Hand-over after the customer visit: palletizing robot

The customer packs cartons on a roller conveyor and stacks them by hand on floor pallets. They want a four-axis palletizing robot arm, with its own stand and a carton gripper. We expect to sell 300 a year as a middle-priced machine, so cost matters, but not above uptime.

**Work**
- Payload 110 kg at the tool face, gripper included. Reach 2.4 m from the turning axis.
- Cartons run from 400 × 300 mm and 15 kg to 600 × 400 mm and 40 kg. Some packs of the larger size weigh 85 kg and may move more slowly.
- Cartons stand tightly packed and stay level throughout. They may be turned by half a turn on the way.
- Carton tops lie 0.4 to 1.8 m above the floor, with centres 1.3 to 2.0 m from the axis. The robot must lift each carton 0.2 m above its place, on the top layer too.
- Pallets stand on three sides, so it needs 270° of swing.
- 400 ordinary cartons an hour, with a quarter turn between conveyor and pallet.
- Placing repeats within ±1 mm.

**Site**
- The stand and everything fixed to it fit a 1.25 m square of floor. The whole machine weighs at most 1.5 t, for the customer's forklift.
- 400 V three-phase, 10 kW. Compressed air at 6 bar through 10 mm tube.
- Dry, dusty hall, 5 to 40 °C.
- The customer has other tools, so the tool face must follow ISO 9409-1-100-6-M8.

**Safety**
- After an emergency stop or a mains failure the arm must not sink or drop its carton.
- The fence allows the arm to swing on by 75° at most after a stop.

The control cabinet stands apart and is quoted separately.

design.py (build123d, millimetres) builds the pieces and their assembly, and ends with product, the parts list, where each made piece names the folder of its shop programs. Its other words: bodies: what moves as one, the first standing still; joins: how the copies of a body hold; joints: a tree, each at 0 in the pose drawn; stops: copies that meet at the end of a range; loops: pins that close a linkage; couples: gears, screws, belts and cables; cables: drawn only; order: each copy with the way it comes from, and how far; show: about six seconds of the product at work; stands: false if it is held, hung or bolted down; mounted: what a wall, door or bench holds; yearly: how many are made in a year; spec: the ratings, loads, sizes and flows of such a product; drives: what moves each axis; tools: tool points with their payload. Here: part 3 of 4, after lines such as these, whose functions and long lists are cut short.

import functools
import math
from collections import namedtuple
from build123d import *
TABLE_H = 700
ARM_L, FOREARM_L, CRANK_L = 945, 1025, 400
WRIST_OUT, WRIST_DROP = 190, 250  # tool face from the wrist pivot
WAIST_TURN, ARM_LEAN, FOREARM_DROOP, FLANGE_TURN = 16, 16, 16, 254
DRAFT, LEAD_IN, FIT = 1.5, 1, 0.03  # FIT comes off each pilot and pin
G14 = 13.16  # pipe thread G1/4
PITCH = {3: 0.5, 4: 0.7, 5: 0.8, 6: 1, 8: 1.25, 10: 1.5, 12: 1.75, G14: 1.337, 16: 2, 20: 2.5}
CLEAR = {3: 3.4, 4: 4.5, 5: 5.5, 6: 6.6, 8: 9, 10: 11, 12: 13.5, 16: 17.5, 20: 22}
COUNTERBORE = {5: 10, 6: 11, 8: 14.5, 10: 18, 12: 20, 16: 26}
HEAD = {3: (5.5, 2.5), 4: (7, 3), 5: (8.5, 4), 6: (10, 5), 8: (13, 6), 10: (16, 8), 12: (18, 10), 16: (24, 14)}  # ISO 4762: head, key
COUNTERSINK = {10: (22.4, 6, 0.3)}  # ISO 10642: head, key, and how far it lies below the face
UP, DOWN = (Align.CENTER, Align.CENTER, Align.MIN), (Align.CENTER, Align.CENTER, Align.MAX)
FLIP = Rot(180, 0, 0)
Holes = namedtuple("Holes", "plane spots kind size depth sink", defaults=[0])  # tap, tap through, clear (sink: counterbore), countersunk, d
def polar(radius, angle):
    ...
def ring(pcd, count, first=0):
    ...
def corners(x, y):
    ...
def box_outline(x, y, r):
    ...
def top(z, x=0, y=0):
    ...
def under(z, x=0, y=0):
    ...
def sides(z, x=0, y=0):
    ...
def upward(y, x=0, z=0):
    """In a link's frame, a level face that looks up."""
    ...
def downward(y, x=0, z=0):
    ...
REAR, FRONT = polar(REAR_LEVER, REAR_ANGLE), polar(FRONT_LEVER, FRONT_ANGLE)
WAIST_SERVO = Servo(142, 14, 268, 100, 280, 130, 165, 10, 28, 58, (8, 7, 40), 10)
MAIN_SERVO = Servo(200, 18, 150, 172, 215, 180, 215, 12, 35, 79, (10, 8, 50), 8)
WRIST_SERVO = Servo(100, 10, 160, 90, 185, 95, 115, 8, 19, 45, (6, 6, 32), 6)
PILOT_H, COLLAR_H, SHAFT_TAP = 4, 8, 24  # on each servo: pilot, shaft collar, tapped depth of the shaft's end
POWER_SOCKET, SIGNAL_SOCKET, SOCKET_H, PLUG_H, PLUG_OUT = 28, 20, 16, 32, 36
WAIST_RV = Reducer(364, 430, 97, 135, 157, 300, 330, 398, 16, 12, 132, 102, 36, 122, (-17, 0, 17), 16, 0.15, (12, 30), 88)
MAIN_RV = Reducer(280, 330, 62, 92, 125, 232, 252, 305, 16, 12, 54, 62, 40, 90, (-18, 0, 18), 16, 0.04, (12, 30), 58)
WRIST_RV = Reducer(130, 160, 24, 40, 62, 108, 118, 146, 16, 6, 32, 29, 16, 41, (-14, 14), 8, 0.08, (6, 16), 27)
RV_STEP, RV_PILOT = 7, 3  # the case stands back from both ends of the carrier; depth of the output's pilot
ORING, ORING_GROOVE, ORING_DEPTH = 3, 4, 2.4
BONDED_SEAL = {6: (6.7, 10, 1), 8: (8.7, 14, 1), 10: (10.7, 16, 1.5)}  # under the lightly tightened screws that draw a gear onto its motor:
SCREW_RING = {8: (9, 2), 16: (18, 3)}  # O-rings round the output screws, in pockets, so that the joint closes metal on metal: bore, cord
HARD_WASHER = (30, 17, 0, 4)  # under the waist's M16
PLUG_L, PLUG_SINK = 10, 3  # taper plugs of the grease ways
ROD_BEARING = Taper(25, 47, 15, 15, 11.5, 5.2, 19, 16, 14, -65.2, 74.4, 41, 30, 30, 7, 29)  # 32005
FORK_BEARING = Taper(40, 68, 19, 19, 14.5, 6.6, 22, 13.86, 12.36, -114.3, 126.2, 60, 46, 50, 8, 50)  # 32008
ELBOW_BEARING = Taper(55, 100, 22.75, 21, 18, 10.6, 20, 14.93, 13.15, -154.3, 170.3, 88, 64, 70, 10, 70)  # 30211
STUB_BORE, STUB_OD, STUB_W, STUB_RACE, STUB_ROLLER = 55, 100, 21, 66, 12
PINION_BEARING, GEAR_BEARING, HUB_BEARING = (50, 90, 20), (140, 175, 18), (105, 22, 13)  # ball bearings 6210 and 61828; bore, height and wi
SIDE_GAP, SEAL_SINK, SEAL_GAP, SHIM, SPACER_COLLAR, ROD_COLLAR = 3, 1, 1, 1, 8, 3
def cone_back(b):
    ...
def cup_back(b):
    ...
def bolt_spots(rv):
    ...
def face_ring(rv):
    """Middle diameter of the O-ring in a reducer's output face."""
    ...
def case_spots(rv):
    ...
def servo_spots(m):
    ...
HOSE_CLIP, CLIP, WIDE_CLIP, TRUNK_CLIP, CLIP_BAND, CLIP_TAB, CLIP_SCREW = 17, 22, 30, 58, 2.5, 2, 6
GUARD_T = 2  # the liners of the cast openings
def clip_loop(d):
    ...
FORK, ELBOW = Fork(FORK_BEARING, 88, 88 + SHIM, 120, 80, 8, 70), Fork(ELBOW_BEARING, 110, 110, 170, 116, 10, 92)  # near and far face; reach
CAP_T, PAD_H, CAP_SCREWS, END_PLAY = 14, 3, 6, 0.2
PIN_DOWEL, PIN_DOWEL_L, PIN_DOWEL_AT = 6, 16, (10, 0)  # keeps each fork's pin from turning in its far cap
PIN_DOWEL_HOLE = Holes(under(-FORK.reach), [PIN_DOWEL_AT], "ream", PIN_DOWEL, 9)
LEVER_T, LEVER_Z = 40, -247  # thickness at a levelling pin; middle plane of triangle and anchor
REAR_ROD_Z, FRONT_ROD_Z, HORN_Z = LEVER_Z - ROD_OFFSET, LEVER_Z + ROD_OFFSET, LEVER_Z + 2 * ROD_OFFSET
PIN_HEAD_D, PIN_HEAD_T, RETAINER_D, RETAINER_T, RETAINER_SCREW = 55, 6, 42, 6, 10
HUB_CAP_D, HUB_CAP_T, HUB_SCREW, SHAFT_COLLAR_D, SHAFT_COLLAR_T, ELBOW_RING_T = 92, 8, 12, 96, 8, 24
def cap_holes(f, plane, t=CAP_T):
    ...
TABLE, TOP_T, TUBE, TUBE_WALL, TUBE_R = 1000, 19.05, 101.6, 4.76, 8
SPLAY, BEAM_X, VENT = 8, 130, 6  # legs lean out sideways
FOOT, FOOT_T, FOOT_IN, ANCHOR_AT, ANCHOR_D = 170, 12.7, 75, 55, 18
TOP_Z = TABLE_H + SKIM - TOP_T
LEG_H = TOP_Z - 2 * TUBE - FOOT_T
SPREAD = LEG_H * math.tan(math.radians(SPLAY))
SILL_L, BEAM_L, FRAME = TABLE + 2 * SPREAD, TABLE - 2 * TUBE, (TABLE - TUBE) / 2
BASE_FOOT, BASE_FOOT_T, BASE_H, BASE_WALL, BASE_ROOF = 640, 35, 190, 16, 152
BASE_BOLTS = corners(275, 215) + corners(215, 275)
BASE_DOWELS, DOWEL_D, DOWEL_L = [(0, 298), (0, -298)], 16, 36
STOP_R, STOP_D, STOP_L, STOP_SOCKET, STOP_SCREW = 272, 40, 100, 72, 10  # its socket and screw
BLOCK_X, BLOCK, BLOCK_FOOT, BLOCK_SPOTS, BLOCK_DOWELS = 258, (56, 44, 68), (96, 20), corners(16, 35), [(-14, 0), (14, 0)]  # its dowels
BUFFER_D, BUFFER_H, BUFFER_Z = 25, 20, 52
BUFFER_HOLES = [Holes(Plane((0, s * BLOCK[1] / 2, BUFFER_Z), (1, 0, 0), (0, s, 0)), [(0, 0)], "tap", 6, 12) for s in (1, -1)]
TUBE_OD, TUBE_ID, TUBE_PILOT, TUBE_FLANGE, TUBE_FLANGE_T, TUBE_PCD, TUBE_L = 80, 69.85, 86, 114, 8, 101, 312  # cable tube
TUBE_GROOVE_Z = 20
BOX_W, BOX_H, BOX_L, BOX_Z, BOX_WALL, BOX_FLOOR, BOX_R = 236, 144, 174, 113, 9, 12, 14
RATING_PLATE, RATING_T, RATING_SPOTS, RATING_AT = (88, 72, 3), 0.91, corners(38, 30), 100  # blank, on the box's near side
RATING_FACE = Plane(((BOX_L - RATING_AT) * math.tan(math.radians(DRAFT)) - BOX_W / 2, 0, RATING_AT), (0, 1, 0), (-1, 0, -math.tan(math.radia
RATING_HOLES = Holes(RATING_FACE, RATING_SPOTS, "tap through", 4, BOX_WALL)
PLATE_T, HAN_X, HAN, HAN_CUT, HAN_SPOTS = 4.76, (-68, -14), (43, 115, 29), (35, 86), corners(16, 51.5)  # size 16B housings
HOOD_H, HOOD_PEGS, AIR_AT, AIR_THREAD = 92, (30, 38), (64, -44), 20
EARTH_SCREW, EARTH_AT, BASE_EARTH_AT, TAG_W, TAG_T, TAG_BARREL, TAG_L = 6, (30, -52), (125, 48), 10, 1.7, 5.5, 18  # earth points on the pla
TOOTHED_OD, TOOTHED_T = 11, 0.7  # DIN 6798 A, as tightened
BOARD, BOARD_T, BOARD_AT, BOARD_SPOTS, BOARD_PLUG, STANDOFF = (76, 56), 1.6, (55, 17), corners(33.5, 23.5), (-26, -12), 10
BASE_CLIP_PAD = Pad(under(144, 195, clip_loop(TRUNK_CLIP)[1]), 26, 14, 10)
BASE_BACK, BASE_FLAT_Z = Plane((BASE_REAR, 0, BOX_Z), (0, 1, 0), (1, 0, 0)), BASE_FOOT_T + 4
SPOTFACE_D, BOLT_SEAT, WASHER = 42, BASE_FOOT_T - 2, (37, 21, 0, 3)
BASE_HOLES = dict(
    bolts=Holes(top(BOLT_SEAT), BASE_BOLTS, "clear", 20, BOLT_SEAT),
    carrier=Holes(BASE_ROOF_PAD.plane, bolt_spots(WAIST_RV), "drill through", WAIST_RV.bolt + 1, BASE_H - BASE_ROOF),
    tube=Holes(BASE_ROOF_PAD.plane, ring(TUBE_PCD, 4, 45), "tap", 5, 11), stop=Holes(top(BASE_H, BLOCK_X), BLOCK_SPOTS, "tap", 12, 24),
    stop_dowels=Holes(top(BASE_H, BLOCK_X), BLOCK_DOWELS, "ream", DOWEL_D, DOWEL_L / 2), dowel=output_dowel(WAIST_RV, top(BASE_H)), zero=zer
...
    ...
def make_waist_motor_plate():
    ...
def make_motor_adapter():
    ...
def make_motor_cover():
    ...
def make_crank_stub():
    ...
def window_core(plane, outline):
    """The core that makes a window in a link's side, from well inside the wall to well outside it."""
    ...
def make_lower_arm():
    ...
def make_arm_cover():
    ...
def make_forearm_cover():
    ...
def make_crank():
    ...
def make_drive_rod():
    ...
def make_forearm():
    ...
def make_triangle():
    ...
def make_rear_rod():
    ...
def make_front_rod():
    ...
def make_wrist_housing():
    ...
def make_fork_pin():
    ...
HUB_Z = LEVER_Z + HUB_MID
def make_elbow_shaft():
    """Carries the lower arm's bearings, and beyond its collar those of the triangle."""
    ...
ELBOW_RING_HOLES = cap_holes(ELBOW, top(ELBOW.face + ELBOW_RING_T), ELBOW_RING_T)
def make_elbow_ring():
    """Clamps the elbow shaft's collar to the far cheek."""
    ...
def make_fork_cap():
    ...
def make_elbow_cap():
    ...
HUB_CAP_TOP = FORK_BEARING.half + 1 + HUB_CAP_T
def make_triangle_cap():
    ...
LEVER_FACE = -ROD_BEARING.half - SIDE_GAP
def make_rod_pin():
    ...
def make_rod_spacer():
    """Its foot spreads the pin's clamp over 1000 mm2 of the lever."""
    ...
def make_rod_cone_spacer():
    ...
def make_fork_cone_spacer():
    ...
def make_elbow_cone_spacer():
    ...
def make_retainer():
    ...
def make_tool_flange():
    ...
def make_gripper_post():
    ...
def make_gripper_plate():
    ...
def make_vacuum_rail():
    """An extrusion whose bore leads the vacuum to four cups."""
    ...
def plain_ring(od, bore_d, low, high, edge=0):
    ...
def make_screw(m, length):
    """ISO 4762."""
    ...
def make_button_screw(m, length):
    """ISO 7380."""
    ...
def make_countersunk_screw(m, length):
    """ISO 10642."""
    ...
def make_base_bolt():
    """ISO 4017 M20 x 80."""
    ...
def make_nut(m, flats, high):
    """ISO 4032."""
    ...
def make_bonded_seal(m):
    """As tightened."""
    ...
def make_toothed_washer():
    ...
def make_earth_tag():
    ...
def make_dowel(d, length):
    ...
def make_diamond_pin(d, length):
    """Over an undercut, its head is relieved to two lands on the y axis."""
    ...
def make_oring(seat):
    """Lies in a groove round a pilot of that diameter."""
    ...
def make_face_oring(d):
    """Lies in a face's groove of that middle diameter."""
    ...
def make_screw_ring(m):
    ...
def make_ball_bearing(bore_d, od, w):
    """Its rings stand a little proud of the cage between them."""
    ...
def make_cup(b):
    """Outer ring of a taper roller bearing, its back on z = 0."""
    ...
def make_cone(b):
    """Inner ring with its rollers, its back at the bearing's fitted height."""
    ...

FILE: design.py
def make_stub_outer_ring():
    """With its rollers."""
    with BuildPart() as outer:
        revolve(section([(STUB_OD, 0, STUB_W)], [(STUB_RACE + 1.6 * STUB_ROLLER, 0, STUB_W)]))
        with Locations((0, 0, STUB_W / 2)), PolarLocations((STUB_RACE + STUB_ROLLER) / 2 + 0.03, 16):
            Cylinder(STUB_ROLLER / 2, STUB_W - 8)
    return outer.part


def make_lip_seal(shaft, od, w):
    """Radial shaft seal, form A: the air side lies on z = 0, the lip faces the grease at -z."""
    r, room = shaft / 2, (od - shaft) / 2
    rim = [(0.93, 0), (1, 0.1), (1, 0.9), (0.93, 1), (0.76, 1), (0.72, 0.28)]
    lip = [(0.3, 0.28), (0.36, 0.88), (0.23, 0.95), (0, 0.72), (0.2, 0.28), (0.22, 0)]
    with BuildPart() as seal:
        revolve(half(*[(r + a * room, -z * w) for a, z in rim], *[(r + a * w, -z * w) for a, z in lip]))
    return seal.part


def servo_stations(m):
    """Along a servo from its flange: end of the stator, of the rear bearing, of the brake and of the encoder."""
    return [round(f * m.length) for f in (0.56, 0.64, 0.82, 0.95)]


def servo_room(m):
    return m.frame - 14


def brake_room(m):
    return min(servo_room(m) - 14, m.can - 10)


def socket_planes(m):
    """Power and encoder sockets, on the servo's -y side."""
    return [Plane((s * (m.frame / 10 + 12), -m.frame / 2, m.body - 24), (0, 0, -1), (0, -1, 0)) for s in (1, -1)]


def make_servo_frame(m):
    stator, shield, brake, encoder = servo_stations(m)
    with BuildPart() as frame:
        with BuildSketch() as square:
            Rectangle(m.frame, m.frame)
            chamfer(square.vertices(), 0.06 * m.frame)
        extrude(amount=m.body)
        with BuildSketch(top(m.flange)):  # a channel along each corner for the screws
            with PolarLocations(m.pcd / 2 + 12, 4, 45):
                RectangleRounded(HEAD[m.screw][0] + 30, 0.45 * m.frame, 6)
        extrude(amount=m.body, mode=Mode.SUBTRACT)
        Cylinder(m.can / 2, m.length, align=UP)
        fillet(frame.edges().group_by(Axis.Z)[-1], COVER_R + 1)
        Cylinder(m.pilot / 2 - FIT / 2, PILOT_H, align=DOWN)
        for plane, d in zip(socket_planes(m), (POWER_SOCKET, SIGNAL_SOCKET)):
            with Locations(plane.offset(-1)):
                Cylinder(d / 2, SOCKET_H + 1, align=UP)
        rooms = [(m.shaft + 12, -PILOT_H, 2), (m.shaft + 35, 2, m.flange + 4), (servo_room(m), m.flange + 4, stator + 2), (m.shaft + 25, stator + 2, shield - 2), (m.shaft + 6, shield - 2, shield),
                 (brake_room(m), shield, brake + 2), (m.can - 14, brake + 2, encoder + 2)]
        revolve(section(rooms, edge=0), mode=Mode.SUBTRACT)
        drill(Holes(top(m.flange), servo_spots(m), "clear", m.screw, m.flange))
        if m is MAIN_SERVO:
            with Locations(*[Pos(0, 0, m.length - COVER_L) * p.location for p in COVER_SCREWS]):
                Cylinder(2, 10, align=DOWN, mode=Mode.SUBTRACT)
    return frame.part


def make_servo_stator(m):
    """Twelve wound teeth."""
    with BuildPart() as stator:
        with BuildSketch(top(m.flange + 8)):
            Circle(servo_room(m) / 2)
            Circle(0.3 * servo_room(m) + 1, mode=Mode.SUBTRACT)
            with PolarLocations(0.38 * servo_room(m), 12):
                Rectangle(0.11 * servo_room(m), 0.03 * servo_room(m), mode=Mode.SUBTRACT)
        extrude(amount=servo_stations(m)[0] - m.flange - 10)
    return stator.part


def key_place(m):
    return Pos(m.shaft / 2 - 0.6 * m.key[1], 0, 3 + m.key[2] / 2 - m.reach) * Rot(0, 90, 0)


def make_key(m):
    """DIN 6885 A."""
    with BuildPart() as key:
        with BuildSketch():
            SlotOverall(m.key[2], m.key[0])
        extrude(amount=m.key[1])
    return key.part


def make_servo_rotor(m):
    stator, shield, brake, encoder = servo_stations(m)
    with BuildPart() as rotor:
        revolve(section([(m.shaft - FIT / 3, -m.reach, -COLLAR_H), (m.shaft + 5, -COLLAR_H, m.flange + 2), (m.shaft + 11, m.flange + 2, m.flange + 12), (0.6 * servo_room(m), m.flange + 12, stator - 6),
                         (m.shaft + 6, stator - 6, stator + 4), (m.shaft, stator + 4, brake), (10, brake, encoder - 4)], edge=0.5))
        add(key_place(m) * make_key(m), mode=Mode.SUBTRACT)
        with Locations((0, 0, -m.reach)):
            Cylinder(m.tapped / 2, SHAFT_TAP, align=UP, mode=Mode.SUBTRACT)
    return rotor.part


def make_servo_front_bearing(m):
    return plain_ring(m.shaft + 35, m.shaft + 5, 2, m.flange + 2, 0.5)


def make_servo_rear_bearing(m):
    stator, shield, _, _ = servo_stations(m)
    return plain_ring(m.shaft + 25, m.shaft, stator + 4, shield - 2, 0.5)


def make_servo_brake(m):
    """Spring-applied: flange, friction disc, armature and coil body."""
    _, shield, brake, _ = servo_stations(m)
    d, high = brake_room(m) - 6, brake - shield
    cuts = [shield + f * high for f in (0, 0.12, 0.26, 0.42, 0.46, 1)]
    with BuildPart() as unit:
        revolve(section([(d * f, *cuts[k:k + 2]) for k, f in enumerate((1, 0.8, 1, 0.9, 1))], [(m.shaft + 1, shield, brake)], 0))
    return unit.part


def make_servo_encoder(m):
    """Multi-turn absolute encoder: its bearing block, with the board on it."""
    _, _, brake, encoder = servo_stations(m)
    with BuildPart() as unit:
        revolve(section([(0.5 * m.can, brake, encoder - 5), (0.7 * m.can, encoder - 5, encoder - 3), (0.2 * m.can, encoder - 3, encoder)], [(m.shaft + 1, brake, brake + 1), (11, brake + 1, encoder - 3), (0, encoder - 3, encoder)], 0))
    return unit.part


def make_plug(socket):
    """Keyed right-angle plug with a coupling nut; its cable leaves along +x."""
    with BuildPart() as plug:
        revolve(Rot(0, 0, 180) * section([(socket + 6, 3, SOCKET_H + 3), (socket, SOCKET_H + 3, PLUG_H + socket / 2)], [(socket, 3, SOCKET_H), (0, SOCKET_H, PLUG_H + socket / 2)]))
        with Locations(Plane((0, 0, PLUG_H), z_dir=(1, 0, 0))):
            Cylinder(socket / 2 - 3, PLUG_OUT, align=UP)
    return plug.part


def rv_stations(rv):
    """Along a reducer from its output face: back of the first main bearing, start and end of the pin ring, back of the second bearing."""
    first, low, high = (round(f * rv.length) for f in (0.2, 0.33, 0.7))
    return first, low, high, high + low - first


def rv_groove(rv):
    """Where the O-ring lies on the pilot that seals the grease room."""
    return (rv.high + rv.length - RV_STEP - ORING_GROOVE) / 2


def rv_seat(rv):
    return rv.hub - (rv.bore - rv.hub)


def make_rv_case(rv):
    first, low, high, second = rv_stations(rv)
    end, groove = rv.length - RV_STEP, rv_groove(rv)
    with BuildPart() as case:
        revolve(section([(rv.case - rv.fit, RV_STEP, rv.low), (rv.flange, rv.low, rv.high), (rv.case - rv.fit, rv.high, end)],
                        [(rv.hub + 0.2, RV_STEP, first - 2), (rv.bore, first - 2, low), (rv.bore - 5, low, high), (rv.bore, high, second + 2), (rv.hub + 0.2, second + 2, end)]))
        add(plain_ring(rv.flange, rv.case - 2 * ORING_DEPTH, groove, groove + ORING_GROOVE), mode=Mode.SUBTRACT)
        drill(Holes(top(rv.high), case_spots(rv), "clear", rv.screw, rv.high - rv.low))
    return case.part


def spur_r(rv):
    return min(rv.hub / 2 - rv.crank_r - 8, 0.7 * rv.crank_r)


def rv_bolts(rv):
    """The main reducers are bolted through from the motor side; the others have tapped output faces."""
    if rv is MAIN_RV:
        return Holes(top(rv.length), bolt_spots(rv), "clear", rv.bolt, rv.length, 19)
    return Holes(under(0), bolt_spots(rv), "tap", rv.bolt, 2 * rv.bolt)


def post_outline(rv, angle, grow=0):
    return Rot(0, 0, angle) * belt([(*polar(rv.post_r, a), 0.72 * rv.bolt + grow) for a in (rv.post_angles[0], rv.post_angles[-1])] + [(rv.post_r - rv.bolt, 0, 0.6 * rv.bolt + grow)])


def make_rv_carrier(rv):
    """Two flanges, joined by three posts that pass through the discs."""
    first, low, high, second = rv_stations(rv)
    with BuildPart() as carrier:
        revolve(section([(rv.hub - rv.fit, 0, first), (rv_seat(rv), first, low)], [(rv.centre, 0, low)], 0.8))
        revolve(section([(rv_seat(rv), high, second), (rv.hub - rv.fit, second, rv.length)], [(rv.centre, high, rv.length)], 0.8))
        for angle in (60, 180, 300):
            extrude(Pos(0, 0, low - 1) * post_outline(rv, angle), amount=high - low + 2)
        with PolarLocations(rv.crank_r, 3):
            Cylinder(spur_r(rv) + 1, 0.13 * rv.length, align=UP, mode=Mode.SUBTRACT)
            Cylinder(0.35 * rv.crank_d, rv.length - 3, align=UP, mode=Mode.SUBTRACT)
        revolve(face_groove(face_ring(rv)), mode=Mode.SUBTRACT)
        drill(rv_bolts(rv), Holes(under(0), [polar(rv.dowel_r, -60)], "drill", rv.dowel[0] + FIT, rv.dowel[1] / 2 + 1))
    return carrier.part


def make_rv_bearing(rv):
    """Angular-contact main bearing."""
    first, low, _, _ = rv_stations(rv)
    return plain_ring(rv.bore - 0.06, rv_seat(rv), 0, low - first - 0.05, 0.5)


def disc_t(rv):
    _, low, high, _ = rv_stations(rv)
    return (high - low - 1) / 2


def make_rv_disc(rv):
    """Cycloid disc, without its lobes"""
    with BuildPart() as disc:
        with BuildSketch():
            Circle(rv.bore / 2 - 3)
            Circle(0.54 * rv.centre, mode=Mode.SUBTRACT)
            with PolarLocations(rv.crank_r, 3):
                Circle(rv.crank_d / 2, mode=Mode.SUBTRACT)
        extrude(amount=disc_t(rv))
        for angle in (60, 180, 300):
            extrude(post_outline(rv, angle, 2), amount=disc_t(rv), mode=Mode.SUBTRACT)
    return disc.part


def make_rv_crankshaft(rv):
    """With its spur gear, without teeth"""
    _, low, high, _ = rv_stations(rv)
    with BuildPart() as shaft:
        revolve(section([(2 * spur_r(rv), 2, 0.12 * rv.length), (0.7 * rv.crank_d, 0.12 * rv.length, low), (rv.crank_d, low, high), (0.7 * rv.crank_d, high, rv.length - 4)], edge=0))
    return shaft.part


def input_screw_seat(rv):
    return round(0.1 * rv.length) + 4


def make_rv_input_gear(rv, m, face, land):
    """Supplied with the reducer, and bored for a servo whose flange stands at z = face."""
    tip, teeth, floor = face - m.reach, 2 * (rv.crank_r - spur_r(rv)) - 0.4, input_screw_seat(rv)
    width, reach = keyway(m)
    with BuildPart() as gear:
        revolve(section([(teeth, 2, tip - 8), (land, tip - 8, face - COLLAR_H)], [(COUNTERBORE[m.tapped], 2, floor), (CLEAR[m.tapped], floor, tip - 1), (m.shaft, tip - 1, face - COLLAR_H)], 0.5))
        with Locations((0, 0, tip)):
            Box(reach, width, m.reach, align=(Align.MIN, Align.CENTER, Align.MIN), mode=Mode.SUBTRACT)
    return gear.part


GEAR_HUB_TOP = WAIST_RV.high + GEAR_Y + GEAR_SEAT
GEAR_HUB_HOLES = Holes(top(GEAR_HUB_TOP), GEAR_HOLES.spots, "tap", 8, 18)


def make_rv_input_hub():
    """The hollow input of the waist reducer, which carries the centre gear; its lower end runs in the reducer's own bearing."""
    (_, low, high, _), d, end, shoulder = rv_stations(WAIST_RV), WAIST_RV.centre, WAIST_RV.length + 1, sum(HUB_BEARING[1:]) + 1
    with BuildPart() as hub:
        revolve(section([(HUB_BEARING[0] - FIT, 4, shoulder), (d - 0.1, shoulder, low + 0.05), (d + 8, low + 0.05, high - 0.05), (d - 0.1, high - 0.05, end), (d + 14, end, end + 11), (GEAR_HUB - FIT, end + 11, GEAR_HUB_TOP)], [(GEAR_BORE, 4, GEAR_HUB_TOP)], 0.6))
        drill(GEAR_HUB_HOLES)
    return hub.part


def make_screw_plug():
    with BuildPart() as plug:
        revolve(section([(G14, -12, 0), (18, 0, 3)], edge=0.6))
        with BuildSketch(top(3)):
            RegularPolygon(3, 6, major_radius=False)
        extrude(amount=-7, mode=Mode.SUBTRACT)
    return plug.part


def make_taper_plug():
    with BuildPart() as plug:
        revolve(section([(G14, -PLUG_L, 0)], edge=0.6))
        with BuildSketch():
            RegularPolygon(3.5, 6, major_radius=False)
        extrude(amount=-5, mode=Mode.SUBTRACT)
    return plug.part


def make_push_in_fitting():
    with BuildPart() as fitting:
        revolve(section([(G14, -7, 0), (16.8, 0, 21), (14, 21, 24)], [(7.5, -7, 3), (10.2, 3, 24)], 0.5))
        with BuildSketch():
            RegularPolygon(8.5, 6, major_radius=False)
            Circle(6, mode=Mode.SUBTRACT)
        extrude(amount=5.5)
    return fitting.part


def make_air_inlet():
    """Bulkhead push-in union."""
    with BuildPart() as union:
        revolve(section([(AIR_THREAD, -20, 0), (26, 0, 6), (19, 6, 20)], [(10.2, -20, 20)], 0.5))
    return union.part


def make_air_inlet_nut():
    with BuildPart() as nut:
        with BuildSketch():
            RegularPolygon(12, 6, major_radius=False)
            Circle(AIR_THREAD / 2, mode=Mode.SUBTRACT)
        extrude(amount=-6)
    return nut.part


def make_buffer():
    with BuildPart() as buffer:
        revolve(section([(6, -10, 0), (BUFFER_D, 0, BUFFER_H)]))
    return buffer.part


def make_stop_pad():
    with BuildPart() as pad:
        Box(*STOP_PAD, align=UP)
        drill(STOP_PAD_HOLES)
    return pad.part


def make_nose_pad():
    """It lies across the parting of a drafted face."""
    long, wide, thick = NOSE_PAD
    seat = [(NOSE_Y - abs(z) * math.tan(math.radians(DRAFT)), z) for z in (wide / 2, 0, -wide / 2)]
    with BuildPart() as pad:
        extrude(Rot(0, 0, 90) * half(*seat, *[(y + thick, z) for y, z in reversed(seat)]), amount=long / 2, both=True)
    return pad.part


def edge_guard(outline, half_w, middle, depth):
    """A strip that lines a cast cable way where it passes the wall."""
    with BuildPart() as guard:
        add(slab(outline, half_w, ROOM_R))
        add(slab([(x, y, r - GUARD_T) for x, y, r in outline], half_w - GUARD_T, ROOM_R - GUARD_T), mode=Mode.SUBTRACT)
        with Locations(middle):
            Box(ARM_L / 4, depth, 4 * half_w, mode=Mode.INTERSECT)
    return guard.part


def make_inlet_guard():
    return edge_guard(ARM_INLET, WAY_HALF, Rot(0, 0, INLET_ANGLE - 90) * Pos(0, ARM_FOOT_R - 8), 22)


def make_outlet_guard():
    return edge_guard(ARM_OUTLET, WAY_HALF, Pos(825, 66), 26)


def make_forearm_guard():
    with BuildPart() as guard:
        add(window_core(FORE_WAY, FORE_OUTLET))
        add(window_core(FORE_WAY, [(x, y, r - GUARD_T) for x, y, r in FORE_OUTLET]), mode=Mode.SUBTRACT)
        with Locations(FORE_WAY.offset(-WALL / 2)):
            Box(ARM_L / 4, ARM_L / 4, WALL + 2 * GUARD_T, mode=Mode.INTERSECT)
    return guard.part


def make_clip(d):
    """Drawn shut."""
    with BuildPart() as clip:
        with BuildSketch(Plane.YZ):
            with Locations(clip_loop(d)[1:]):
                Circle(d / 2 + CLIP_BAND)
            with Locations((-8, 0)):
                Rectangle(clip_loop(d)[1] + 8, CLIP_TAB, align=Align.MIN)
            with Locations(clip_loop(d)[1:]):
                Circle(d / 2 + 0.3, mode=Mode.SUBTRACT)
        extrude(amount=7.5, both=True)
        Cylinder(CLEAR[CLIP_SCREW] / 2, CLIP_TAB, align=UP, mode=Mode.SUBTRACT)
    return clip.part


def make_suction_cup():
    r, pitch, neck = CUP_POST / 2 + CUP_WALL, (CUP_H - CUP_NECK) / 1.6, -CUP_HEX_H - CUP_NECK
    outside = [(r, -CUP_HEX_H), (r, neck), (CUP_FOLD / 2, neck - 0.45 * pitch), (CUP_FOLD / 2, neck - 0.55 * pitch), (r + 0.12 * CUP_D, neck - pitch), (CUP_D / 2, -CUP_HEX_H - CUP_H)]
    with BuildPart() as cup:
        revolve(half(*outside, *[(x - CUP_WALL, z) for x, z in reversed(outside)]))
    return cup.part

def make_cup_fitting():
    with BuildPart() as fitting:
        with BuildSketch():
            RegularPolygon(8.5, 6, major_radius=False)
        extrude(amount=-CUP_HEX_H)
        revolve(section([(CUP_POST, -CUP_HEX_H - CUP_NECK, -CUP_HEX_H), (G14, -CUP_HEX_H, STEM_L)], edge=0))
        Cylinder(3, 60, mode=Mode.SUBTRACT)
    return fitting.part


def make_flow_valve():
    """The rush of air through an open cup lifts its ball onto the seat, and leaves only the bypass; ball and sieve are not drawn"""
    with BuildPart() as valve:
        with BuildSketch():
            RegularPolygon(8.5, 6, major_radius=False)
        extrude(amount=-VALVE_H)
        Cylinder(G14 / 2, STEM_L, align=UP)
        revolve(section([(G14, -VALVE_H, STEM_L + 1.5 - VALVE_H), (8, STEM_L + 1.5 - VALVE_H, 5), (4, 5, STEM_L)], edge=0), mode=Mode.SUBTRACT)
    return valve.part


def make_ejector():
    """Multistage ejector with solenoid valve, silencer and vacuum switch; push-in ports for supply and vacuum on top."""
    with BuildPart() as ejector:
        Box(*EJECTOR, align=UP)
        fillet(ejector.edges().filter_by(Axis.Z), 3)
        with Locations(EJECTOR_SOCKET):
            Cylinder(SIGNAL_SOCKET / 2, SOCKET_H, align=UP)
        with Locations(SUPPLY_PORT, *VACUUM_PORTS):
            Cylinder(9, 8, align=UP)
            Cylinder(5.1, 16, mode=Mode.SUBTRACT)
        drill(Holes(under(0), EJECTOR_SPOTS, "tap", 5, 12))
    return ejector.part


def make_connector_housing():
    """Size 16B bulkhead housing with its insert, and the levers that hook over the hood's pegs."""
    width, length, high = HAN
    with BuildPart() as housing:
        extrude(belt(box_outline(width / 2, length / 2, 4)), amount=4)
        extrude(belt(box_outline(width / 2, length / 2 - 11, 5)), amount=high)
        Box(HAN_CUT[0] - 2, HAN_CUT[1] - 6, 14, align=DOWN)
        for side in (1, -1):
            with BuildSketch(Plane.YZ.offset(side * (width / 2 - 0.2))):
                for end in (1, -1):
                    with Locations((end * HOOD_PEGS[0], HOOD_PEGS[1] - 12)):
                        SlotCenterToCenter(24, 14, 90)
                    with Locations((end * HOOD_PEGS[0], HOOD_PEGS[1])):
                        Circle(3, mode=Mode.SUBTRACT)
            extrude(amount=side * 2.5)
        drill(Holes(top(4), HAN_SPOTS, "clear", 4, 4))
    return housing.part


def make_connector_hood():
    width, length, high = HAN
    with BuildPart() as hood:
        with BuildSketch(top(high)):
            RectangleRounded(width - 1, length - 22, 5)
        extrude(amount=HOOD_H - high, taper=3)
        with BuildSketch(Plane.YZ):
            with Locations(*[(end * HOOD_PEGS[0], HOOD_PEGS[1]) for end in (1, -1)]):
                Circle(3)
        extrude(amount=width / 2 + 3.5, both=True)
        with Locations(top(HOOD_H)):
            Cylinder(17, 26, align=UP)
    return hood.part


def make_standoff():
    with BuildPart() as standoff:
        with BuildSketch():
            RegularPolygon(2.75, 6, major_radius=False)
        extrude(amount=STANDOFF)
        Cylinder(1.5, 4, align=DOWN)
        with Locations(top(STANDOFF)):
            Cylinder(1.5, 6, align=DOWN, mode=Mode.SUBTRACT)
    return standoff.part


# ================================================================ places
at_table = Rot(0, 0, -WAIST_TURN)
at_base = at_table * Pos(0, 0, TABLE_H)
at_box = at_base * BASE_BACK.location
at_plate = at_box * Pos(0, 0, BOX_L)
at_lid = at_plate * Pos(*BOARD_AT, PLATE_T)
at_board = at_lid * Pos(0, 0, -STANDOFF) * FLIP
at_earths = [at_plate * Pos(*EARTH_AT) * Rot(0, 180, 0), at_base * places(BASE_HOLES["earth"])[0], at_plate * Pos(*EARTH_AT, PLATE_T)]  # inside the plate, in the base, outside the plate
at_tags = [place * Pos(0, 0, TOOTHED_T) for place in at_earths[:2]]
at_deck = Pos(0, 0, TABLE_H + DECK_Z) * Rot(90, 0, 0)
at_shoulder = at_deck * Pos(*SHOULDER)
at_arm, at_crank = at_shoulder * Rot(0, 0, 90 + ARM_LEAN), at_shoulder * Rot(0, 0, FOREARM_DROOP)
at_rod = at_shoulder * Pos(*polar(CRANK_L, FOREARM_DROOP)) * Rot(0, 0, 90 + ARM_LEAN)
at_elbow = at_shoulder * Pos(*polar(ARM_L, 90 + ARM_LEAN))
at_forearm, at_triangle = at_elbow * Rot(0, 0, FOREARM_DROOP), at_elbow * Pos(0, 0, LEVER_Z)
at_wrist = at_elbow * Pos(*polar(-FOREARM_L, FOREARM_DROOP))
at_rear_rod = at_shoulder * Pos(*REAR, REAR_ROD_Z) * Rot(0, 0, 90 + ARM_LEAN)
at_front_rod = at_elbow * Pos(*FRONT, FRONT_ROD_Z) * Rot(0, 0, 180 + FOREARM_DROOP)
at_tool = at_wrist * upward(-WRIST_DROP, -WRIST_OUT).location * Rot(0, 0, FLANGE_TURN - 180)
at_grip_plate = at_tool * Pos(0, 0, -POST_L - GRIP_T)
at_ejector = at_grip_plate * Pos(EJECTOR_X, 0, GRIP_T)
at_rails = [at_grip_plate * Pos(0, y, -RAIL_H / 2) for y in RAIL_Y]

# Each reducer has a frame for its case and one for its carrier, both in its output face.
waist_case, waist_carrier = Pos(0, 0, TABLE_H + BASE_H), at_base * Pos(0, 0, BASE_H)
main_cases = [at_shoulder * p.location for p in sides(OUTPUT_Z)]
main_carriers = [at_arm * ARM_HOLES.plane.location, at_crank * CRANK_HOLES.plane.location]
wrist_case, wrist_carrier = at_wrist * upward(WRIST_OUTPUT, -WRIST_OUT).location, at_tool * Pos(0, 0, TOOL_T - RV_PILOT)
at_gear = at_deck * upward(GEAR_Y).location * Rot(0, 0, PINION_ANGLE)
at_gear_hub = waist_case * Rot(0, 0, PINION_ANGLE)
at_motor_plate = at_deck * MOTOR_FACE.location
at_pinion = at_deck * upward(PINION_LOW, PINION_X, -PINION_Y).location * Rot(0, 0, PINION_ANGLE + 180 / PINION_TEETH)
waist_servo = at_motor_plate * Pos(0, 0, MOTOR_PLATE_T) * Rot(0, 0, 180)
waist_rotor = at_pinion * Pos(0, 0, PINION_L + COLLAR_H)
at_adapters = [case * Rot(0, 0, turn) for case, turn in zip(main_cases, (0, 180))]
main_servos = [adapter * Pos(0, 0, ADAPTER_TOP) for adapter in at_adapters]
at_covers = [servo * Pos(0, 0, MAIN_SERVO.length - COVER_L) for servo in main_servos]
main_inputs = [servo * Pos(0, 0, -ADAPTER_TOP) for servo in main_servos]
wrist_servo = at_wrist * BOWL_INSIDE.location
wrist_input = wrist_servo * Pos(0, 0, WRIST_OUTPUT - BOWL_FLOOR)
plug_turns = [(waist_servo, WAIST_SERVO, 0), (main_servos[0], MAIN_SERVO, 0), (main_servos[1], MAIN_SERVO, 0), (wrist_servo, WRIST_SERVO, 215)]
at_power_plugs, at_signal_plugs = ([servo * socket_planes(m)[k].location * Rot(0, 0, turn) for servo, m, turn in plug_turns] for k in (0, 1))
at_ejector_plug = at_ejector * EJECTOR_SOCKET.location * Rot(0, 0, -120)
at_block = at_base * Pos(BLOCK_X, 0, BASE_H)
at_trunk_clip, at_wide_clip = at_base * BASE_CLIP_PAD.plane.location, at_deck * DECK_POSTS[2].plane.location
at_clips = [*[at_deck * post.plane.location for post in DECK_POSTS[:2]], *[at_arm * place for place in places(ARM_CLIP_HOLES)],
            at_forearm * FORE_POST.plane.location, at_wrist * HORN_CLIP_PAD.plane.location * Rot(0, 0, 180)]
at_hose_clips = [at_wrist * HOSE_PAD.plane.location * Rot(0, 0, 180 - HOSE_DIP), at_grip_plate * Pos(*GRIP_CLIP_AT, GRIP_T)]
at_stop_pads = [at_deck * plane.location for plane in STOP_SEATS]
at_taper_plugs = [frame * places(holes, -PLUG_SINK)[0] for frame, holes in
                  (*[(at_deck, holes) for holes in GREASE_HOLES], (at_base, BASE_DRAIN[-1]), (at_arm, ARM_DRAIN[-1]), (at_crank, CRANK_DRAIN[-1]), (at_tool, TOOL_DRAIN[-1]))]
at_pinion_plug = at_pinion * Pos(0, 0, PINION_POCKET[1] - PINION_PLUG_T)
at_valves = [rail * Pos(x, 0, -RAIL_H / 2) for rail in at_rails for x in CUP_X]
main_draws, wrist_draw = [p * under(input_screw_seat(MAIN_RV)).location for p in main_inputs], wrist_input * under(input_screw_seat(WRIST_RV)).location

IN_GROOVE = Pos(0, 0, ORING_DEPTH - ORING / 2)
forks = [at_crank * Pos(CRANK_L, 0), at_forearm * Pos(CRANK_L, 0), at_forearm * Pos(-FOREARM_L, 0)]  # crank, tail, wrist
at_caps = [fork * side for fork in forks for side in (Location(), FLIP * Pos(0, 0, SHIM))]
at_hub = at_elbow * Pos(0, 0, HUB_Z)
# Levelling pins, with z toward the head: anchor, rear corner, front corner, wrist
pins = [at_rear_rod * FLIP, at_rear_rod * Pos(ARM_L, 0) * FLIP, at_front_rod, at_front_rod * Pos(FOREARM_L, 0) * FLIP]


def pairs(frames, z):
    """A place on each side of each pivot."""
    return [frame * plane.location for frame in frames for plane in sides(z)]


def screwed(frame, holes, lift=0):
    return [frame * place for place in places(holes, lift)]


def servo_screws(frame, m):
    return screwed(frame, Holes(top(m.flange), servo_spots(m), "clear", m.screw, m.flange))


def under_flange(case, rv):
    return screwed(case, Holes(under(rv.low), case_spots(rv), "clear", rv.screw, rv.high - rv.low))


def rv_bearings(carrier, rv):
    first, _, _, second = rv_stations(rv)
    return [carrier * Pos(0, 0, first), carrier * Pos(0, 0, second) * FLIP]


def rv_discs(carrier, rv):
    return [carrier * Pos(0, 0, rv_stations(rv)[1] + k * (disc_t(rv) + 1)) for k in (0, 1)]


def rv_cranks(carrier, rv):
    return [carrier * Pos(*spot) for spot in ring(2 * rv.crank_r, 3)]


def rv_oring(case, rv):
    return case * Pos(0, 0, rv_groove(rv) + ORING_GROOVE / 2)


def rv_dowel(carrier, rv):
    return carrier * Rot(0, 0, 60) * Pos(rv.dowel_r, 0, -rv.dowel[1] / 2)


def each(piece, spots):
    return [spot * piece for spot in spots]


if __name__ == "__main__":
    SILL_Z, RAIL_Z = FOOT_T + TUBE / 2, TOP_Z - TUBE / 2
    at_top = at_table * Pos(0, 0, TOP_Z)
    under_top = [at_top * under(0, *spot).location for spot in BASE_BOLTS]
    fork_cap, fork_seal = make_fork_cap(), make_lip_seal(FORK_BEARING.land, FORK_BEARING.od, FORK_BEARING.seal)
    elbow_seal = make_lip_seal(ELBOW_BEARING.land, ELBOW_BEARING.od, ELBOW_BEARING.seal)
    rod_seal, screw_plug = make_lip_seal(ROD_BEARING.land, ROD_BEARING.od, ROD_BEARING.seal), make_screw_plug()
    assembly = Compound(children=[
        *each(make_table_foot(), [at_table * Pos(sx * (TABLE / 2 - FOOT_IN), sy * (SILL_L / 2 - FOOT_IN)) * Rot(0, 0, 90 * k) for k, (sx, sy) in enumerate(corners(1, 1))]),  # Table foot
        *each(make_table_rail(), [at_table * Rot(0, 0, a) * Pos(0, FRAME + SPREAD, SILL_Z) for a in (0, 180)] + [at_table * Rot(0, 0, a) * Pos(0, FRAME, RAIL_Z) for a in (0, 90, 180, 270)]),  # Table rail
        *each(make_table_sill(), [at_table * Rot(0, 0, a) * Pos(0, FRAME, SILL_Z) for a in (90, 270)]),  # Table sill
        *each(make_table_leg(), [at_table * Plane((sx * FRAME, sy * (FRAME + SPREAD / 2), (SILL_Z + RAIL_Z) / 2), (0, -sy * SPREAD, LEG_H), (sy, 0, 0)).location for sx, sy in corners(1, 1)]),  # Table leg
        *each(make_table_beam(), [at_table * Pos(x, 0, RAIL_Z) * Rot(0, 0, 90) for x in (BEAM_X, -BEAM_X)]),  # Table beam
        at_top * make_table_top(),  # Table top-1
        *each(make_dowel(DOWEL_D, DOWEL_L), [at_top * Pos(*spot) for spot in BASE_DOWELS] + [at_block * Pos(*spot, -DOWEL_L / 2) for spot in BLOCK_DOWELS]),  # Base dowel
        at_base * make_base(),  # Base-1
        *each(plain_ring(*WASHER), screwed(at_base, BASE_HOLES["bolts"]) + under_top),  # Base washer
        *each(make_base_bolt(), screwed(at_base, BASE_HOLES["bolts"], WASHER[3])),  # Base bolt
        *each(make_nut(20, 30, 18), [place * Pos(0, 0, WASHER[3]) for place in under_top]),  # Base nut
        at_block * make_stop_block(),  # Stop block-1
        *each(make_buffer(), [at_block * holes.plane.location for holes in BUFFER_HOLES]),  # Stop buffer
        *each(make_screw(12, 40), screwed(at_block, BLOCK_HOLES)),  # Stop block screw
        at_base * Pos(0, 0, BASE_ROOF) * make_cable_tube(),  # Cable tube-1
        at_base * Pos(0, 0, BASE_ROOF + TUBE_GROOVE_Z + ORING_GROOVE / 2) * make_oring(TUBE_PILOT),  # Tube O-ring-1
        *each(make_screw(5, 16), screwed(at_base * Pos(0, 0, BASE_ROOF), TUBE_HOLES)),  # Tube screw
        at_box * make_connector_box(),  # Connector box-1
        *each(make_screw(8, 25), screwed(at_box, BOX_HOLES[0])),  # Box screw
        at_box * RATING_FACE.location * make_rating_plate(),  # Rating plate-1
        *each(make_button_screw(4, 10), screwed(at_box, RATING_HOLES, RATING_T)),  # Rating plate screw
        at_plate * make_connector_plate(),  # Connector plate-1
        *each(make_screw(6, 12), screwed(at_box, BOX_HOLES[1], PLATE_T)),  # Plate screw
        at_plate * Pos(HAN_X[0], 0, PLATE_T) * make_connector_housing(),  # Power connector-1
        at_plate * Pos(HAN_X[1], 0, PLATE_T) * make_connector_housing(),  # Signal connector-1
        at_plate * Pos(HAN_X[0], 0, PLATE_T) * make_connector_hood(),  # Power hood-1
        at_plate * Pos(HAN_X[1], 0, PLATE_T) * make_connector_hood(),  # Signal hood-1
        *each(make_screw(4, 8), screwed(at_plate, PLATE_HOLES[0], 4)),  # Connector screw
        at_plate * Pos(*AIR_AT, PLATE_T) * make_air_inlet(),  # Air inlet-1
        at_plate * Pos(*AIR_AT) * make_air_inlet_nut(),  # Air inlet nut-1
        *each(make_earth_tag(), at_tags),  # Earth tag
        at_tags[0] * Pos(0, 0, TAG_T) * make_screw(EARTH_SCREW, 16),  # Earth stud-1
        *each(make_toothed_washer(), at_earths),  # Toothed washer
        at_earths[2] * Pos(0, 0, TOOTHED_T) * make_nut(EARTH_SCREW, 10, 5.2),  # Earth nut-1
        at_tags[1] * Pos(0, 0, TAG_T) * make_screw(EARTH_SCREW, 10),  # Earth screw-1
        at_lid * make_battery_lid(),  # Battery lid-1
        *each(make_button_screw(4, 10), screwed(at_plate, PLATE_HOLES[1], PLATE_T)),  # Lid screw
        *each(make_standoff(), [place * FLIP for place in screwed(at_lid, LID_HOLES, -PLATE_T)]),  # Standoff
        at_board * make_battery_board(),  # Battery board-1
        *each(make_screw(3, 6), [at_board * Pos(*spot, BOARD_T) for spot in BOARD_SPOTS]),  # Board screw

        waist_case * make_rv_case(WAIST_RV),  # Waist reducer case-1
        waist_carrier * make_rv_carrier(WAIST_RV),  # Waist reducer carrier-1
        *each(make_rv_bearing(WAIST_RV), rv_bearings(waist_carrier, WAIST_RV)),  # Waist main bearing
        *each(make_rv_disc(WAIST_RV), rv_discs(waist_carrier, WAIST_RV)),  # Waist cycloid disc
        *each(make_rv_crankshaft(WAIST_RV), rv_cranks(waist_carrier, WAIST_RV)),  # Waist crankshaft
        at_gear_hub * make_rv_input_hub(),  # Waist input hub-1
        waist_carrier * Pos(0, 0, HUB_BEARING[1]) * make_ball_bearing(HUB_BEARING[0], WAIST_RV.centre - 2 * FIT, HUB_BEARING[2]),  # Waist input bearing-1
        rv_oring(waist_case, WAIST_RV) * make_oring(WAIST_RV.case),  # Waist O-ring-1
        waist_carrier * IN_GROOVE * make_face_oring(face_ring(WAIST_RV)),  # Waist output O-ring-1
        *each(make_diamond_pin(*MAIN_RV.dowel), [rv_dowel(waist_carrier, WAIST_RV)] + [rv_dowel(carrier, MAIN_RV) for carrier in main_carriers]),  # Output dowel
        *each(make_screw_ring(WAIST_RV.bolt), screwed(at_base, BASE_RINGS, SCREW_RING[WAIST_RV.bolt][1] / 2 - BASE_RINGS.depth)),  # Carrier screw O-ring
        *each(plain_ring(*HARD_WASHER), screwed(at_base, BASE_HOLES["carrier"])),  # Carrier washer
        *each(make_screw(16, 70), screwed(at_base, BASE_HOLES["carrier"], HARD_WASHER[3])),  # Waist carrier screw
        *each(make_screw(12, 60), under_flange(waist_case, WAIST_RV)),  # Waist case screw
        at_gear * make_centre_gear(),  # Centre gear-1
        at_gear * Pos(0, 0, GEAR_BEARING_Y - GEAR_Y) * make_ball_bearing(*GEAR_BEARING),  # Gear bearing-1
        *each(make_screw(8, 25), screwed(at_gear, GEAR_HOLES)),  # Gear screw
        at_deck * make_turntable(),  # Turntable-1
        at_deck * upward(SEAL_Y).location * make_lip_seal(*TUBE_SEAL),  # Tube seal-1
        at_deck * downward(0, -STOP_R).location * make_stop_pin(),  # Stop pin-1
        at_deck * DECK_HOLES["stop"].plane.location * make_screw(STOP_SCREW, 35),  # Stop pin screw-1
        *each(make_stop_pad(), at_stop_pads),  # Stop pad
        *each(make_screw(8, 20), [p for pad in at_stop_pads for p in screwed(pad, STOP_PAD_HOLES)]),  # Stop pad screw
        at_shoulder * make_levelling_anchor(),  # Levelling anchor-1
        *each(make_dowel(DOWEL_D, DOWEL_L), screwed(at_deck, LEG_HOLES[1], -DOWEL_L / 2)),  # Anchor dowel
        *each(make_screw(ANCHOR_SCREW, 35), screwed(at_shoulder, ANCHOR_HOLES)),  # Anchor screw
        *each(make_taper_plug(), at_taper_plugs),  # Taper plug
        at_motor_plate * make_waist_motor_plate(),  # Waist motor plate-1
        at_motor_plate * IN_GROOVE * make_face_oring(MOTOR_PLATE_RING),  # Motor plate O-ring-1
        at_pinion * make_waist_pinion(),  # Waist pinion-1
        at_pinion * Pos(0, 0, PINION_SEAT[0]) * make_ball_bearing(*PINION_BEARING),  # Pinion bearing-1
        at_pinion_plug * make_pinion_plug(),  # Pinion plug-1
        at_pinion_plug * Pos(0, 0, PINION_PLUG_T / 2) * make_oring(PINION_POCKET[0]),  # Plug O-ring-1
        at_pinion_plug * FLIP * make_bonded_seal(10),  # Pinion screw seal-1
        at_pinion_plug * FLIP * Pos(0, 0, BONDED_SEAL[10][2]) * make_screw(10, 75),  # Pinion screw-1
        waist_servo * make_servo_frame(WAIST_SERVO),  # Waist servo frame-1
        waist_servo * make_servo_stator(WAIST_SERVO),  # Waist stator-1
        waist_rotor * make_servo_rotor(WAIST_SERVO),  # Waist rotor-1
        waist_servo * make_servo_front_bearing(WAIST_SERVO),  # Waist rotor front bearing-1
        waist_servo * make_servo_rear_bearing(WAIST_SERVO),  # Waist rotor rear bearing-1
        waist_servo * make_servo_brake(WAIST_SERVO),  # Waist brake-1
        waist_servo * make_servo_encoder(WAIST_SERVO),  # Waist encoder-1
        waist_rotor * key_place(WAIST_SERVO) * make_key(WAIST_SERVO),  # Waist key-1
        *each(make_screw(10, 55), servo_screws(waist_servo, WAIST_SERVO)),  # Waist servo screw

        *each(make_rv_case(MAIN_RV), main_cases),  # Main reducer case
        *each(make_rv_carrier(MAIN_RV), main_carriers),  # Main reducer carrier
        *each(make_rv_bearing(MAIN_RV), [p for c in main_carriers for p in rv_bearings(c, MAIN_RV)]),  # Main bearing
        *each(make_rv_disc(MAIN_RV), [p for c in main_carriers for p in rv_discs(c, MAIN_RV)]),  # Main cycloid disc
        *each(make_rv_crankshaft(MAIN_RV), [p for c in main_carriers for p in rv_cranks(c, MAIN_RV)]),  # Main crankshaft
        *each(make_rv_input_gear(MAIN_RV, MAIN_SERVO, ADAPTER_TOP, FORK_BEARING.land), main_inputs),  # Main input gear
        *each(make_bonded_seal(8), main_draws),  # Main screw seal
        *each(make_screw(8, 90), [p * Pos(0, 0, BONDED_SEAL[8][2]) for p in main_draws]),  # Main input screw
        *each(make_oring(MAIN_RV.case), [rv_oring(case, MAIN_RV) for case in main_cases]),  # Main O-ring
        *each(make_face_oring(face_ring(MAIN_RV)), [carrier * IN_GROOVE for carrier in main_carriers]),  # Main output O-ring
        *each(make_screw(16, 150), screwed(main_carriers[0], rv_bolts(MAIN_RV))),  # Output screw
        *each(make_screw(16, 130), screwed(main_carriers[1], rv_bolts(MAIN_RV))),  # Crank output screw
        *each(make_motor_adapter(), at_adapters),  # Motor adapter
        *each(make_screw(12, 80), [p for c in main_cases for p in screwed(c, ADAPTER_HOLES["case"])]),  # Adapter screw
        *each(make_servo_frame(MAIN_SERVO), main_servos),  # Main servo frame
        *each(make_servo_stator(MAIN_SERVO), main_servos),  # Main stator
        *each(make_servo_rotor(MAIN_SERVO), main_servos),  # Main rotor
        *each(make_servo_front_bearing(MAIN_SERVO), main_servos),  # Main rotor front bearing
        *each(make_servo_rear_bearing(MAIN_SERVO), main_servos),  # Main rotor rear bearing
        *each(make_servo_brake(MAIN_SERVO), main_servos),  # Main brake
        *each(make_servo_encoder(MAIN_SERVO), main_servos),  # Main encoder
        *each(make_key(MAIN_SERVO), [servo * key_place(MAIN_SERVO) for servo in main_servos]),  # Main key
        *each(make_screw(12, 35), [p for servo in main_servos for p in servo_screws(servo, MAIN_SERVO)]),  # Main servo screw
        *each(make_motor_cover(), at_covers),  # Motor cover
        *each(make_button_screw(4, 6), [cover * plane.location for cover in at_covers for plane in COVER_SCREWS]),  # Motor cover screw

        *each(screw_plug, [p for c in main_cases for p in screwed(c, ADAPTER_HOLES["grease"])] + [at_wrist * pad.plane.location for pad in BOWL_PADS]),  # Grease plug
        *each(fork_seal, [at_motor_plate * Pos(0, 0, FORK_BEARING.seal - PLATE_SPIGOT[1])] + [case * Pos(0, 0, ADAPTER_BORES[3][1] + FORK_BEARING.seal) for case in main_cases]),  # Input seal

        at_arm * make_lower_arm(),  # Lower arm-1
        at_arm * ARM_WINDOW.location * make_arm_cover(),  # Arm cover-1
        at_arm * make_inlet_guard(),  # Inlet guard-1
        at_arm * make_outlet_guard(),  # Outlet guard-1
        at_arm * make_crank_stub(),  # Crank stub-1
        *each(make_screw(8, 16), screwed(at_arm, STUB_HOLES)),  # Stub screw
        at_arm * plain_ring(STUB_RACE, STUB_BORE, STUB_Z - STUB_W, STUB_Z, 1),  # Stub bearing inner ring-1
        at_crank * Pos(0, 0, STUB_Z - STUB_W) * make_stub_outer_ring(),  # Stub bearing outer ring-1
        at_crank * Pos(0, 0, -FORK_IN - SEAL_SINK) * elbow_seal,  # Stub seal-1
        at_crank * make_crank(),  # Crank-1
        at_rod * make_drive_rod(),  # Drive rod-1
        *each(make_nose_pad(), [at_rod, at_rod * Pos(ARM_L, 0)]),  # Nose pad
        at_forearm * make_forearm(),  # Forearm-1
        at_forearm * make_forearm_guard(),  # Forearm guard-1
        *each(make_forearm_cover(), [at_forearm * plane.location for plane in FORE_WINDOWS]),  # Forearm cover
        *each(make_button_screw(5, 10), [p for f, sets in ((at_arm, [ARM_COVER_HOLES]), (at_forearm, FORE_COVER_HOLES)) for holes in sets for p in screwed(f, holes, SHEET)]),  # Cover screw
        at_forearm * make_elbow_shaft(),  # Elbow shaft-1
        at_forearm * FLIP * make_elbow_ring(),  # Elbow ring-1
        at_forearm * make_elbow_cap(),  # Elbow cap-1
        *each(make_screw(10, 20), screwed(at_forearm, cap_holes(ELBOW, top(ELBOW.face + CAP_T)))),  # Elbow screw
        *each(make_screw(10, 30), screwed(at_forearm * FLIP, ELBOW_RING_HOLES)),  # Ring screw
        at_forearm * make_elbow_cone_spacer(),  # Elbow cone spacer-1
        *each(make_cup(ELBOW_BEARING), pairs([at_forearm], cup_back(ELBOW_BEARING))),  # Elbow cup
        *each(make_cone(ELBOW_BEARING), pairs([at_forearm], cup_back(ELBOW_BEARING))),  # Elbow cone
        *each(elbow_seal, pairs([at_forearm], ELBOW_BEARING.half - SEAL_SINK)),  # Elbow seal
        at_forearm * FLIP * Pos(0, 0, cone_back(ELBOW_BEARING)) * plain_ring(68, ELBOW_BEARING.bore, 0, SHIM),  # Elbow shim-1
        *each(make_fork_pin(), forks),  # Fork pin
        *each(make_dowel(PIN_DOWEL, PIN_DOWEL_L), [p for fork in forks for p in screwed(fork, PIN_DOWEL_HOLE, -PIN_DOWEL_HOLE.depth)]),  # Pin dowel
        at_caps[0] * fork_cap,  # Crank cap-1
        *each(fork_cap, at_caps[1:]),  # Fork cap
        *each(make_screw(8, 20), [p for cap in at_caps for p in screwed(cap, cap_holes(FORK, top(FORK.face + CAP_T)))]),  # Fork screw
        *each(make_cup(FORK_BEARING), pairs([*forks, at_hub], cup_back(FORK_BEARING))),  # Fork cup
        *each(make_cone(FORK_BEARING), pairs([*forks, at_hub], cup_back(FORK_BEARING))),  # Fork cone
        *each(make_fork_cone_spacer(), [*forks, at_hub]),  # Fork cone spacer
        *each(fork_seal, pairs([*forks, at_hub], FORK_BEARING.half - SEAL_SINK)),  # Fork seal
        *each(plain_ring(FORK_BEARING.land, FORK_BEARING.bore, 0, SHIM), pairs(forks, cone_back(FORK_BEARING))[1::2]),  # Fork shim

        at_triangle * make_triangle(),  # Triangle-1
        at_hub * FLIP * make_triangle_cap(),  # Triangle cap-1
        at_hub * FLIP * Pos(0, 0, HUB_CAP_TOP) * make_screw(HUB_SCREW, 40),  # Triangle screw-1
        at_rear_rod * make_rear_rod(),  # Rear rod-1
        at_front_rod * make_front_rod(),  # Front rod-1
        *each(make_rod_pin(), pins),  # Rod pin
        *each(make_rod_spacer(), pins),  # Rod spacer
        *each(make_rod_cone_spacer(), pins),  # Rod cone spacer
        *each(make_retainer(), [pin * under(LEVER_FACE - LEVER_T).location for pin in pins]),  # Retainer
        *each(make_screw(RETAINER_SCREW, 25), [pin * under(LEVER_FACE - LEVER_T - RETAINER_T).location for pin in pins]),  # Retainer screw
        *each(make_cup(ROD_BEARING), pairs(pins, cup_back(ROD_BEARING))),  # Rod cup
        *each(make_cone(ROD_BEARING), pairs(pins, cup_back(ROD_BEARING))),  # Rod cone
        *each(rod_seal, pairs(pins, ROD_BEARING.half - SEAL_SINK)),  # Rod seal

        at_wrist * make_wrist_housing(),  # Wrist housing-1
        wrist_servo * Pos(0, 0, ROD_BEARING.seal - BOWL_SEATS[1].steps[1][1]) * rod_seal,  # Wrist input seal-1
        wrist_case * make_rv_case(WRIST_RV),  # Wrist reducer case-1
        wrist_carrier * make_rv_carrier(WRIST_RV),  # Wrist reducer carrier-1
        *each(make_rv_bearing(WRIST_RV), rv_bearings(wrist_carrier, WRIST_RV)),  # Wrist main bearing
        *each(make_rv_disc(WRIST_RV), rv_discs(wrist_carrier, WRIST_RV)),  # Wrist cycloid disc
        *each(make_rv_crankshaft(WRIST_RV), rv_cranks(wrist_carrier, WRIST_RV)),  # Wrist crankshaft
        wrist_input * make_rv_input_gear(WRIST_RV, WRIST_SERVO, BOWL_FLOOR - WRIST_OUTPUT, ROD_BEARING.land),  # Wrist input gear-1
        wrist_draw * make_bonded_seal(6),  # Wrist screw seal-1
        wrist_draw * Pos(0, 0, BONDED_SEAL[6][2]) * make_screw(6, 50),  # Wrist input screw-1
        rv_oring(wrist_case, WRIST_RV) * make_oring(WRIST_RV.case),  # Wrist O-ring-1
        *each(make_screw(6, 30), under_flange(wrist_case, WRIST_RV)),  # Wrist case screw
        wrist_servo * make_servo_frame(WRIST_SERVO),  # Wrist servo frame-1
        wrist_servo * make_servo_stator(WRIST_SERVO),  # Wrist stator-1
        wrist_servo * make_servo_rotor(WRIST_SERVO),  # Wrist rotor-1
        wrist_servo * make_servo_front_bearing(WRIST_SERVO),  # Wrist rotor front bearing-1
        wrist_servo * make_servo_rear_bearing(WRIST_SERVO),  # Wrist rotor rear bearing-1
        wrist_servo * make_servo_brake(WRIST_SERVO),  # Wrist brake-1
        wrist_servo * make_servo_encoder(WRIST_SERVO),  # Wrist encoder-1
        wrist_servo * key_place(WRIST_SERVO) * make_key(WRIST_SERVO),  # Wrist key-1
        *each(make_screw(8, 25), servo_screws(wrist_servo, WRIST_SERVO)),  # Wrist servo screw
        *each(make_plug(POWER_SOCKET), at_power_plugs),  # Power plug
        *each(make_plug(SIGNAL_SOCKET), [*at_signal_plugs, at_ejector_plug]),  # Signal plug
        *each(make_clip(CLIP), at_clips),  # Cable clip
        at_wide_clip * make_clip(WIDE_CLIP),  # Wide cable clip-1
        at_trunk_clip * make_clip(TRUNK_CLIP),  # Trunk clip-1
        *each(make_clip(HOSE_CLIP), at_hose_clips),  # Hose clip
        *each(make_screw(CLIP_SCREW, 12), [clip * Pos(0, 0, CLIP_TAB) for clip in (*at_clips, at_wide_clip, at_trunk_clip, *at_hose_clips)]),  # Clip screw
        at_tool * make_tool_flange(),  # Tool flange-1
        wrist_carrier * IN_GROOVE * make_face_oring(face_ring(WRIST_RV)),  # Wrist output O-ring-1
        rv_dowel(wrist_carrier, WRIST_RV) * make_diamond_pin(*WRIST_RV.dowel),  # Wrist dowel-1
        *each(make_screw_ring(WRIST_RV.bolt), screwed(at_tool, TOOL_RINGS, SCREW_RING[WRIST_RV.bolt][1] / 2 - TOOL_RINGS.depth)),  # Flange screw O-ring
        *each(make_screw(8, 25), screwed(at_tool, TOOL_HOLES["output"])),  # Flange screw

        at_tool * Pos(TOOL_PCD / 2, 0, -11) * make_dowel(TOOL_DOWEL, 20),  # Tool dowel-1
        at_tool * make_gripper_post(),  # Gripper post-1
        *each(make_screw(8, 22), screwed(at_tool, POST_HOLES["tool"])),  # Post screw
        at_grip_plate * make_gripper_plate(),  # Gripper plate-1
        *each(make_countersunk_screw(10, 30), screwed(at_grip_plate, GRIP_HOLES[0], -COUNTERSINK[10][2])),  # Gripper plate screw
        *each(make_vacuum_rail(), at_rails),  # Vacuum rail
        *each(make_screw(6, 45), [p for rail in at_rails for p in screwed(rail, RAIL_HOLES[0])]),  # Rail screw
        *each(screw_plug, [p for rail in at_rails for holes in RAIL_HOLES[3:] for p in screwed(rail, holes)]),  # Rail plug
        *each(make_push_in_fitting(), [p for rail in at_rails for p in screwed(rail, RAIL_HOLES[1])]),  # Rail fitting
        *each(make_flow_valve(), at_valves),  # Flow valve
        *each(make_cup_fitting(), [valve * Pos(0, 0, -VALVE_H) for valve in at_valves]),  # Cup fitting
        *each(make_suction_cup(), [valve * Pos(0, 0, -VALVE_H) for valve in at_valves]),  # Suction cup
        at_ejector * make_ejector(),  # Ejector-1
        *each(make_screw(5, 20), [at_ejector * under(-GRIP_T, *spot).location for spot in EJECTOR_SPOTS]),  # Ejector screw
    ])


# ================================================================ product
# The 42CrMo4 bar is bought hardened and tempered, so that no quench warps the waist's gears after hobbing; their flanks bear 530 MPa at the drive's peak.
# The foundry ages the A356 castings to T6, and a hardening shop gas-nitrides the two finished gears; neither stands here as a step
ORANGE, BLACK = "#e2662f paint", "#17191c paint"
IRON, ALUMINIUM, MILD, SHAFT_STEEL, GEAR_STEEL = "ductile iron", "aluminium A356", "mild steel S235", "alloy steel 42CrMo4", "case-hardening steel 16MnCr5"


def n(name, *numbers):
    """Copies of a piece: n("Pin") is the first, n("Pin", 4) the first four, n("Pin", 3, 4) the third to the fourth."""
    first, last = (1, 1, *numbers)[-2:]
    return [f"{name}-{k}" for k in range(first, last + 1)]


def one(name, k):
    return n(name, k, k)


def share(name, count, k):
    """The k-th set of count copies."""
    return n(name, count * (k - 1) + 1, count * k)


def made(name, material, finish, folder=None):
    return {name: {"folder": folder or name.lower().replace(" ", "_"), "material": material, "finish": finish}}


def bought(name, what, grams=None, material=None, finish=None, threads=None):
    given = {"bought": what, "grams": grams, "material": material, "finish": finish, "threads": threads}
    return {name: {key: value for key, value in given.items() if value}}


def thread(place, d, start, end, male=False, pitch=None):
    return {"male": male, "d": d, "pitch": pitch or PITCH[d], "from": point(place, 0, 0, start), "to": point(place, 0, 0, end)}


def tapped(holes):
    return [thread(place, holes.size, 0, -holes.depth) for place in places(holes)]


def point(frame, x=0, y=0, z=0):
    return [round(v, 3) for v in (frame * Pos(x, y, z)).position]


def move(frame, x=0, y=0, z=0):
    return [round(v, 6) for v in (frame * Pos(x, y, z)).position - frame.position]


def way(frame, x=0, y=0, z=1):
    return move(frame, x, y, z)


def servo_pieces(name, m, what, kg):
    sockets = [thread(p.location, d, 3, SOCKET_H, True, 1.5) for p, d in zip(socket_planes(m), (POWER_SOCKET, SIGNAL_SOCKET))]
    cover = [thread(Pos(0, 0, m.length - COVER_L) * p.location, 4, -COVER_T - 0.3, -10) for p in COVER_SCREWS] * (m is MAIN_SERVO)
    parts = [("servo frame", 0.22, "aluminium A380", "#1d2228 paint", sockets + cover), ("stator", 0.42, "electrical steel M270-35A", "copper", None),
             ("rotor", 0.22, "steel C45", "ground steel", [thread(Pos(0, 0, -m.reach), m.tapped, 0, SHAFT_TAP)]), ("rotor front bearing", 0.012, "bearing steel 100Cr6", "ground steel", None),
             ("rotor rear bearing", 0.008, "bearing steel 100Cr6", "ground steel", None), ("brake", 0.11, "steel C45", "zinc steel", None), ("encoder", 0.01, "PC", "green plastic", None)]
    return {key: value for part, of, *rest in parts for key, value in bought(f"{name} {part}", what, round(1000 * kg * of), *rest).items()}


def reducer_pieces(name, bearing, rv, what, kg):
    parts = [(f"{name} reducer case", 0.4, BLACK, None), (f"{name} reducer carrier", 0.34, "blackened steel", None if rv is MAIN_RV else tapped(rv_bolts(rv))),
             (bearing, 0.03, "ground steel", None), (f"{name} cycloid disc", 0.07, "ground steel", None), (f"{name} crankshaft", 0.02, "ground steel", None)]
    return {key: value for part, of, finish, threads in parts for key, value in bought(part, what, round(1000 * kg * of), "bearing steel 100Cr6", finish, threads).items()}


def taper_pieces(name, b, number, cup, cone, seal):
    what = f"taper roller bearing {number}, {b.bore} x {b.od} x {b.t}"
    return {**bought(f"{name} cup", what, cup, "bearing steel 100Cr6", "ground steel"), **bought(f"{name} cone", what, cone, "bearing steel 100Cr6", "ground steel"), **lip_seal(f"{name} seal", b.land, b.od, b.seal, seal)}
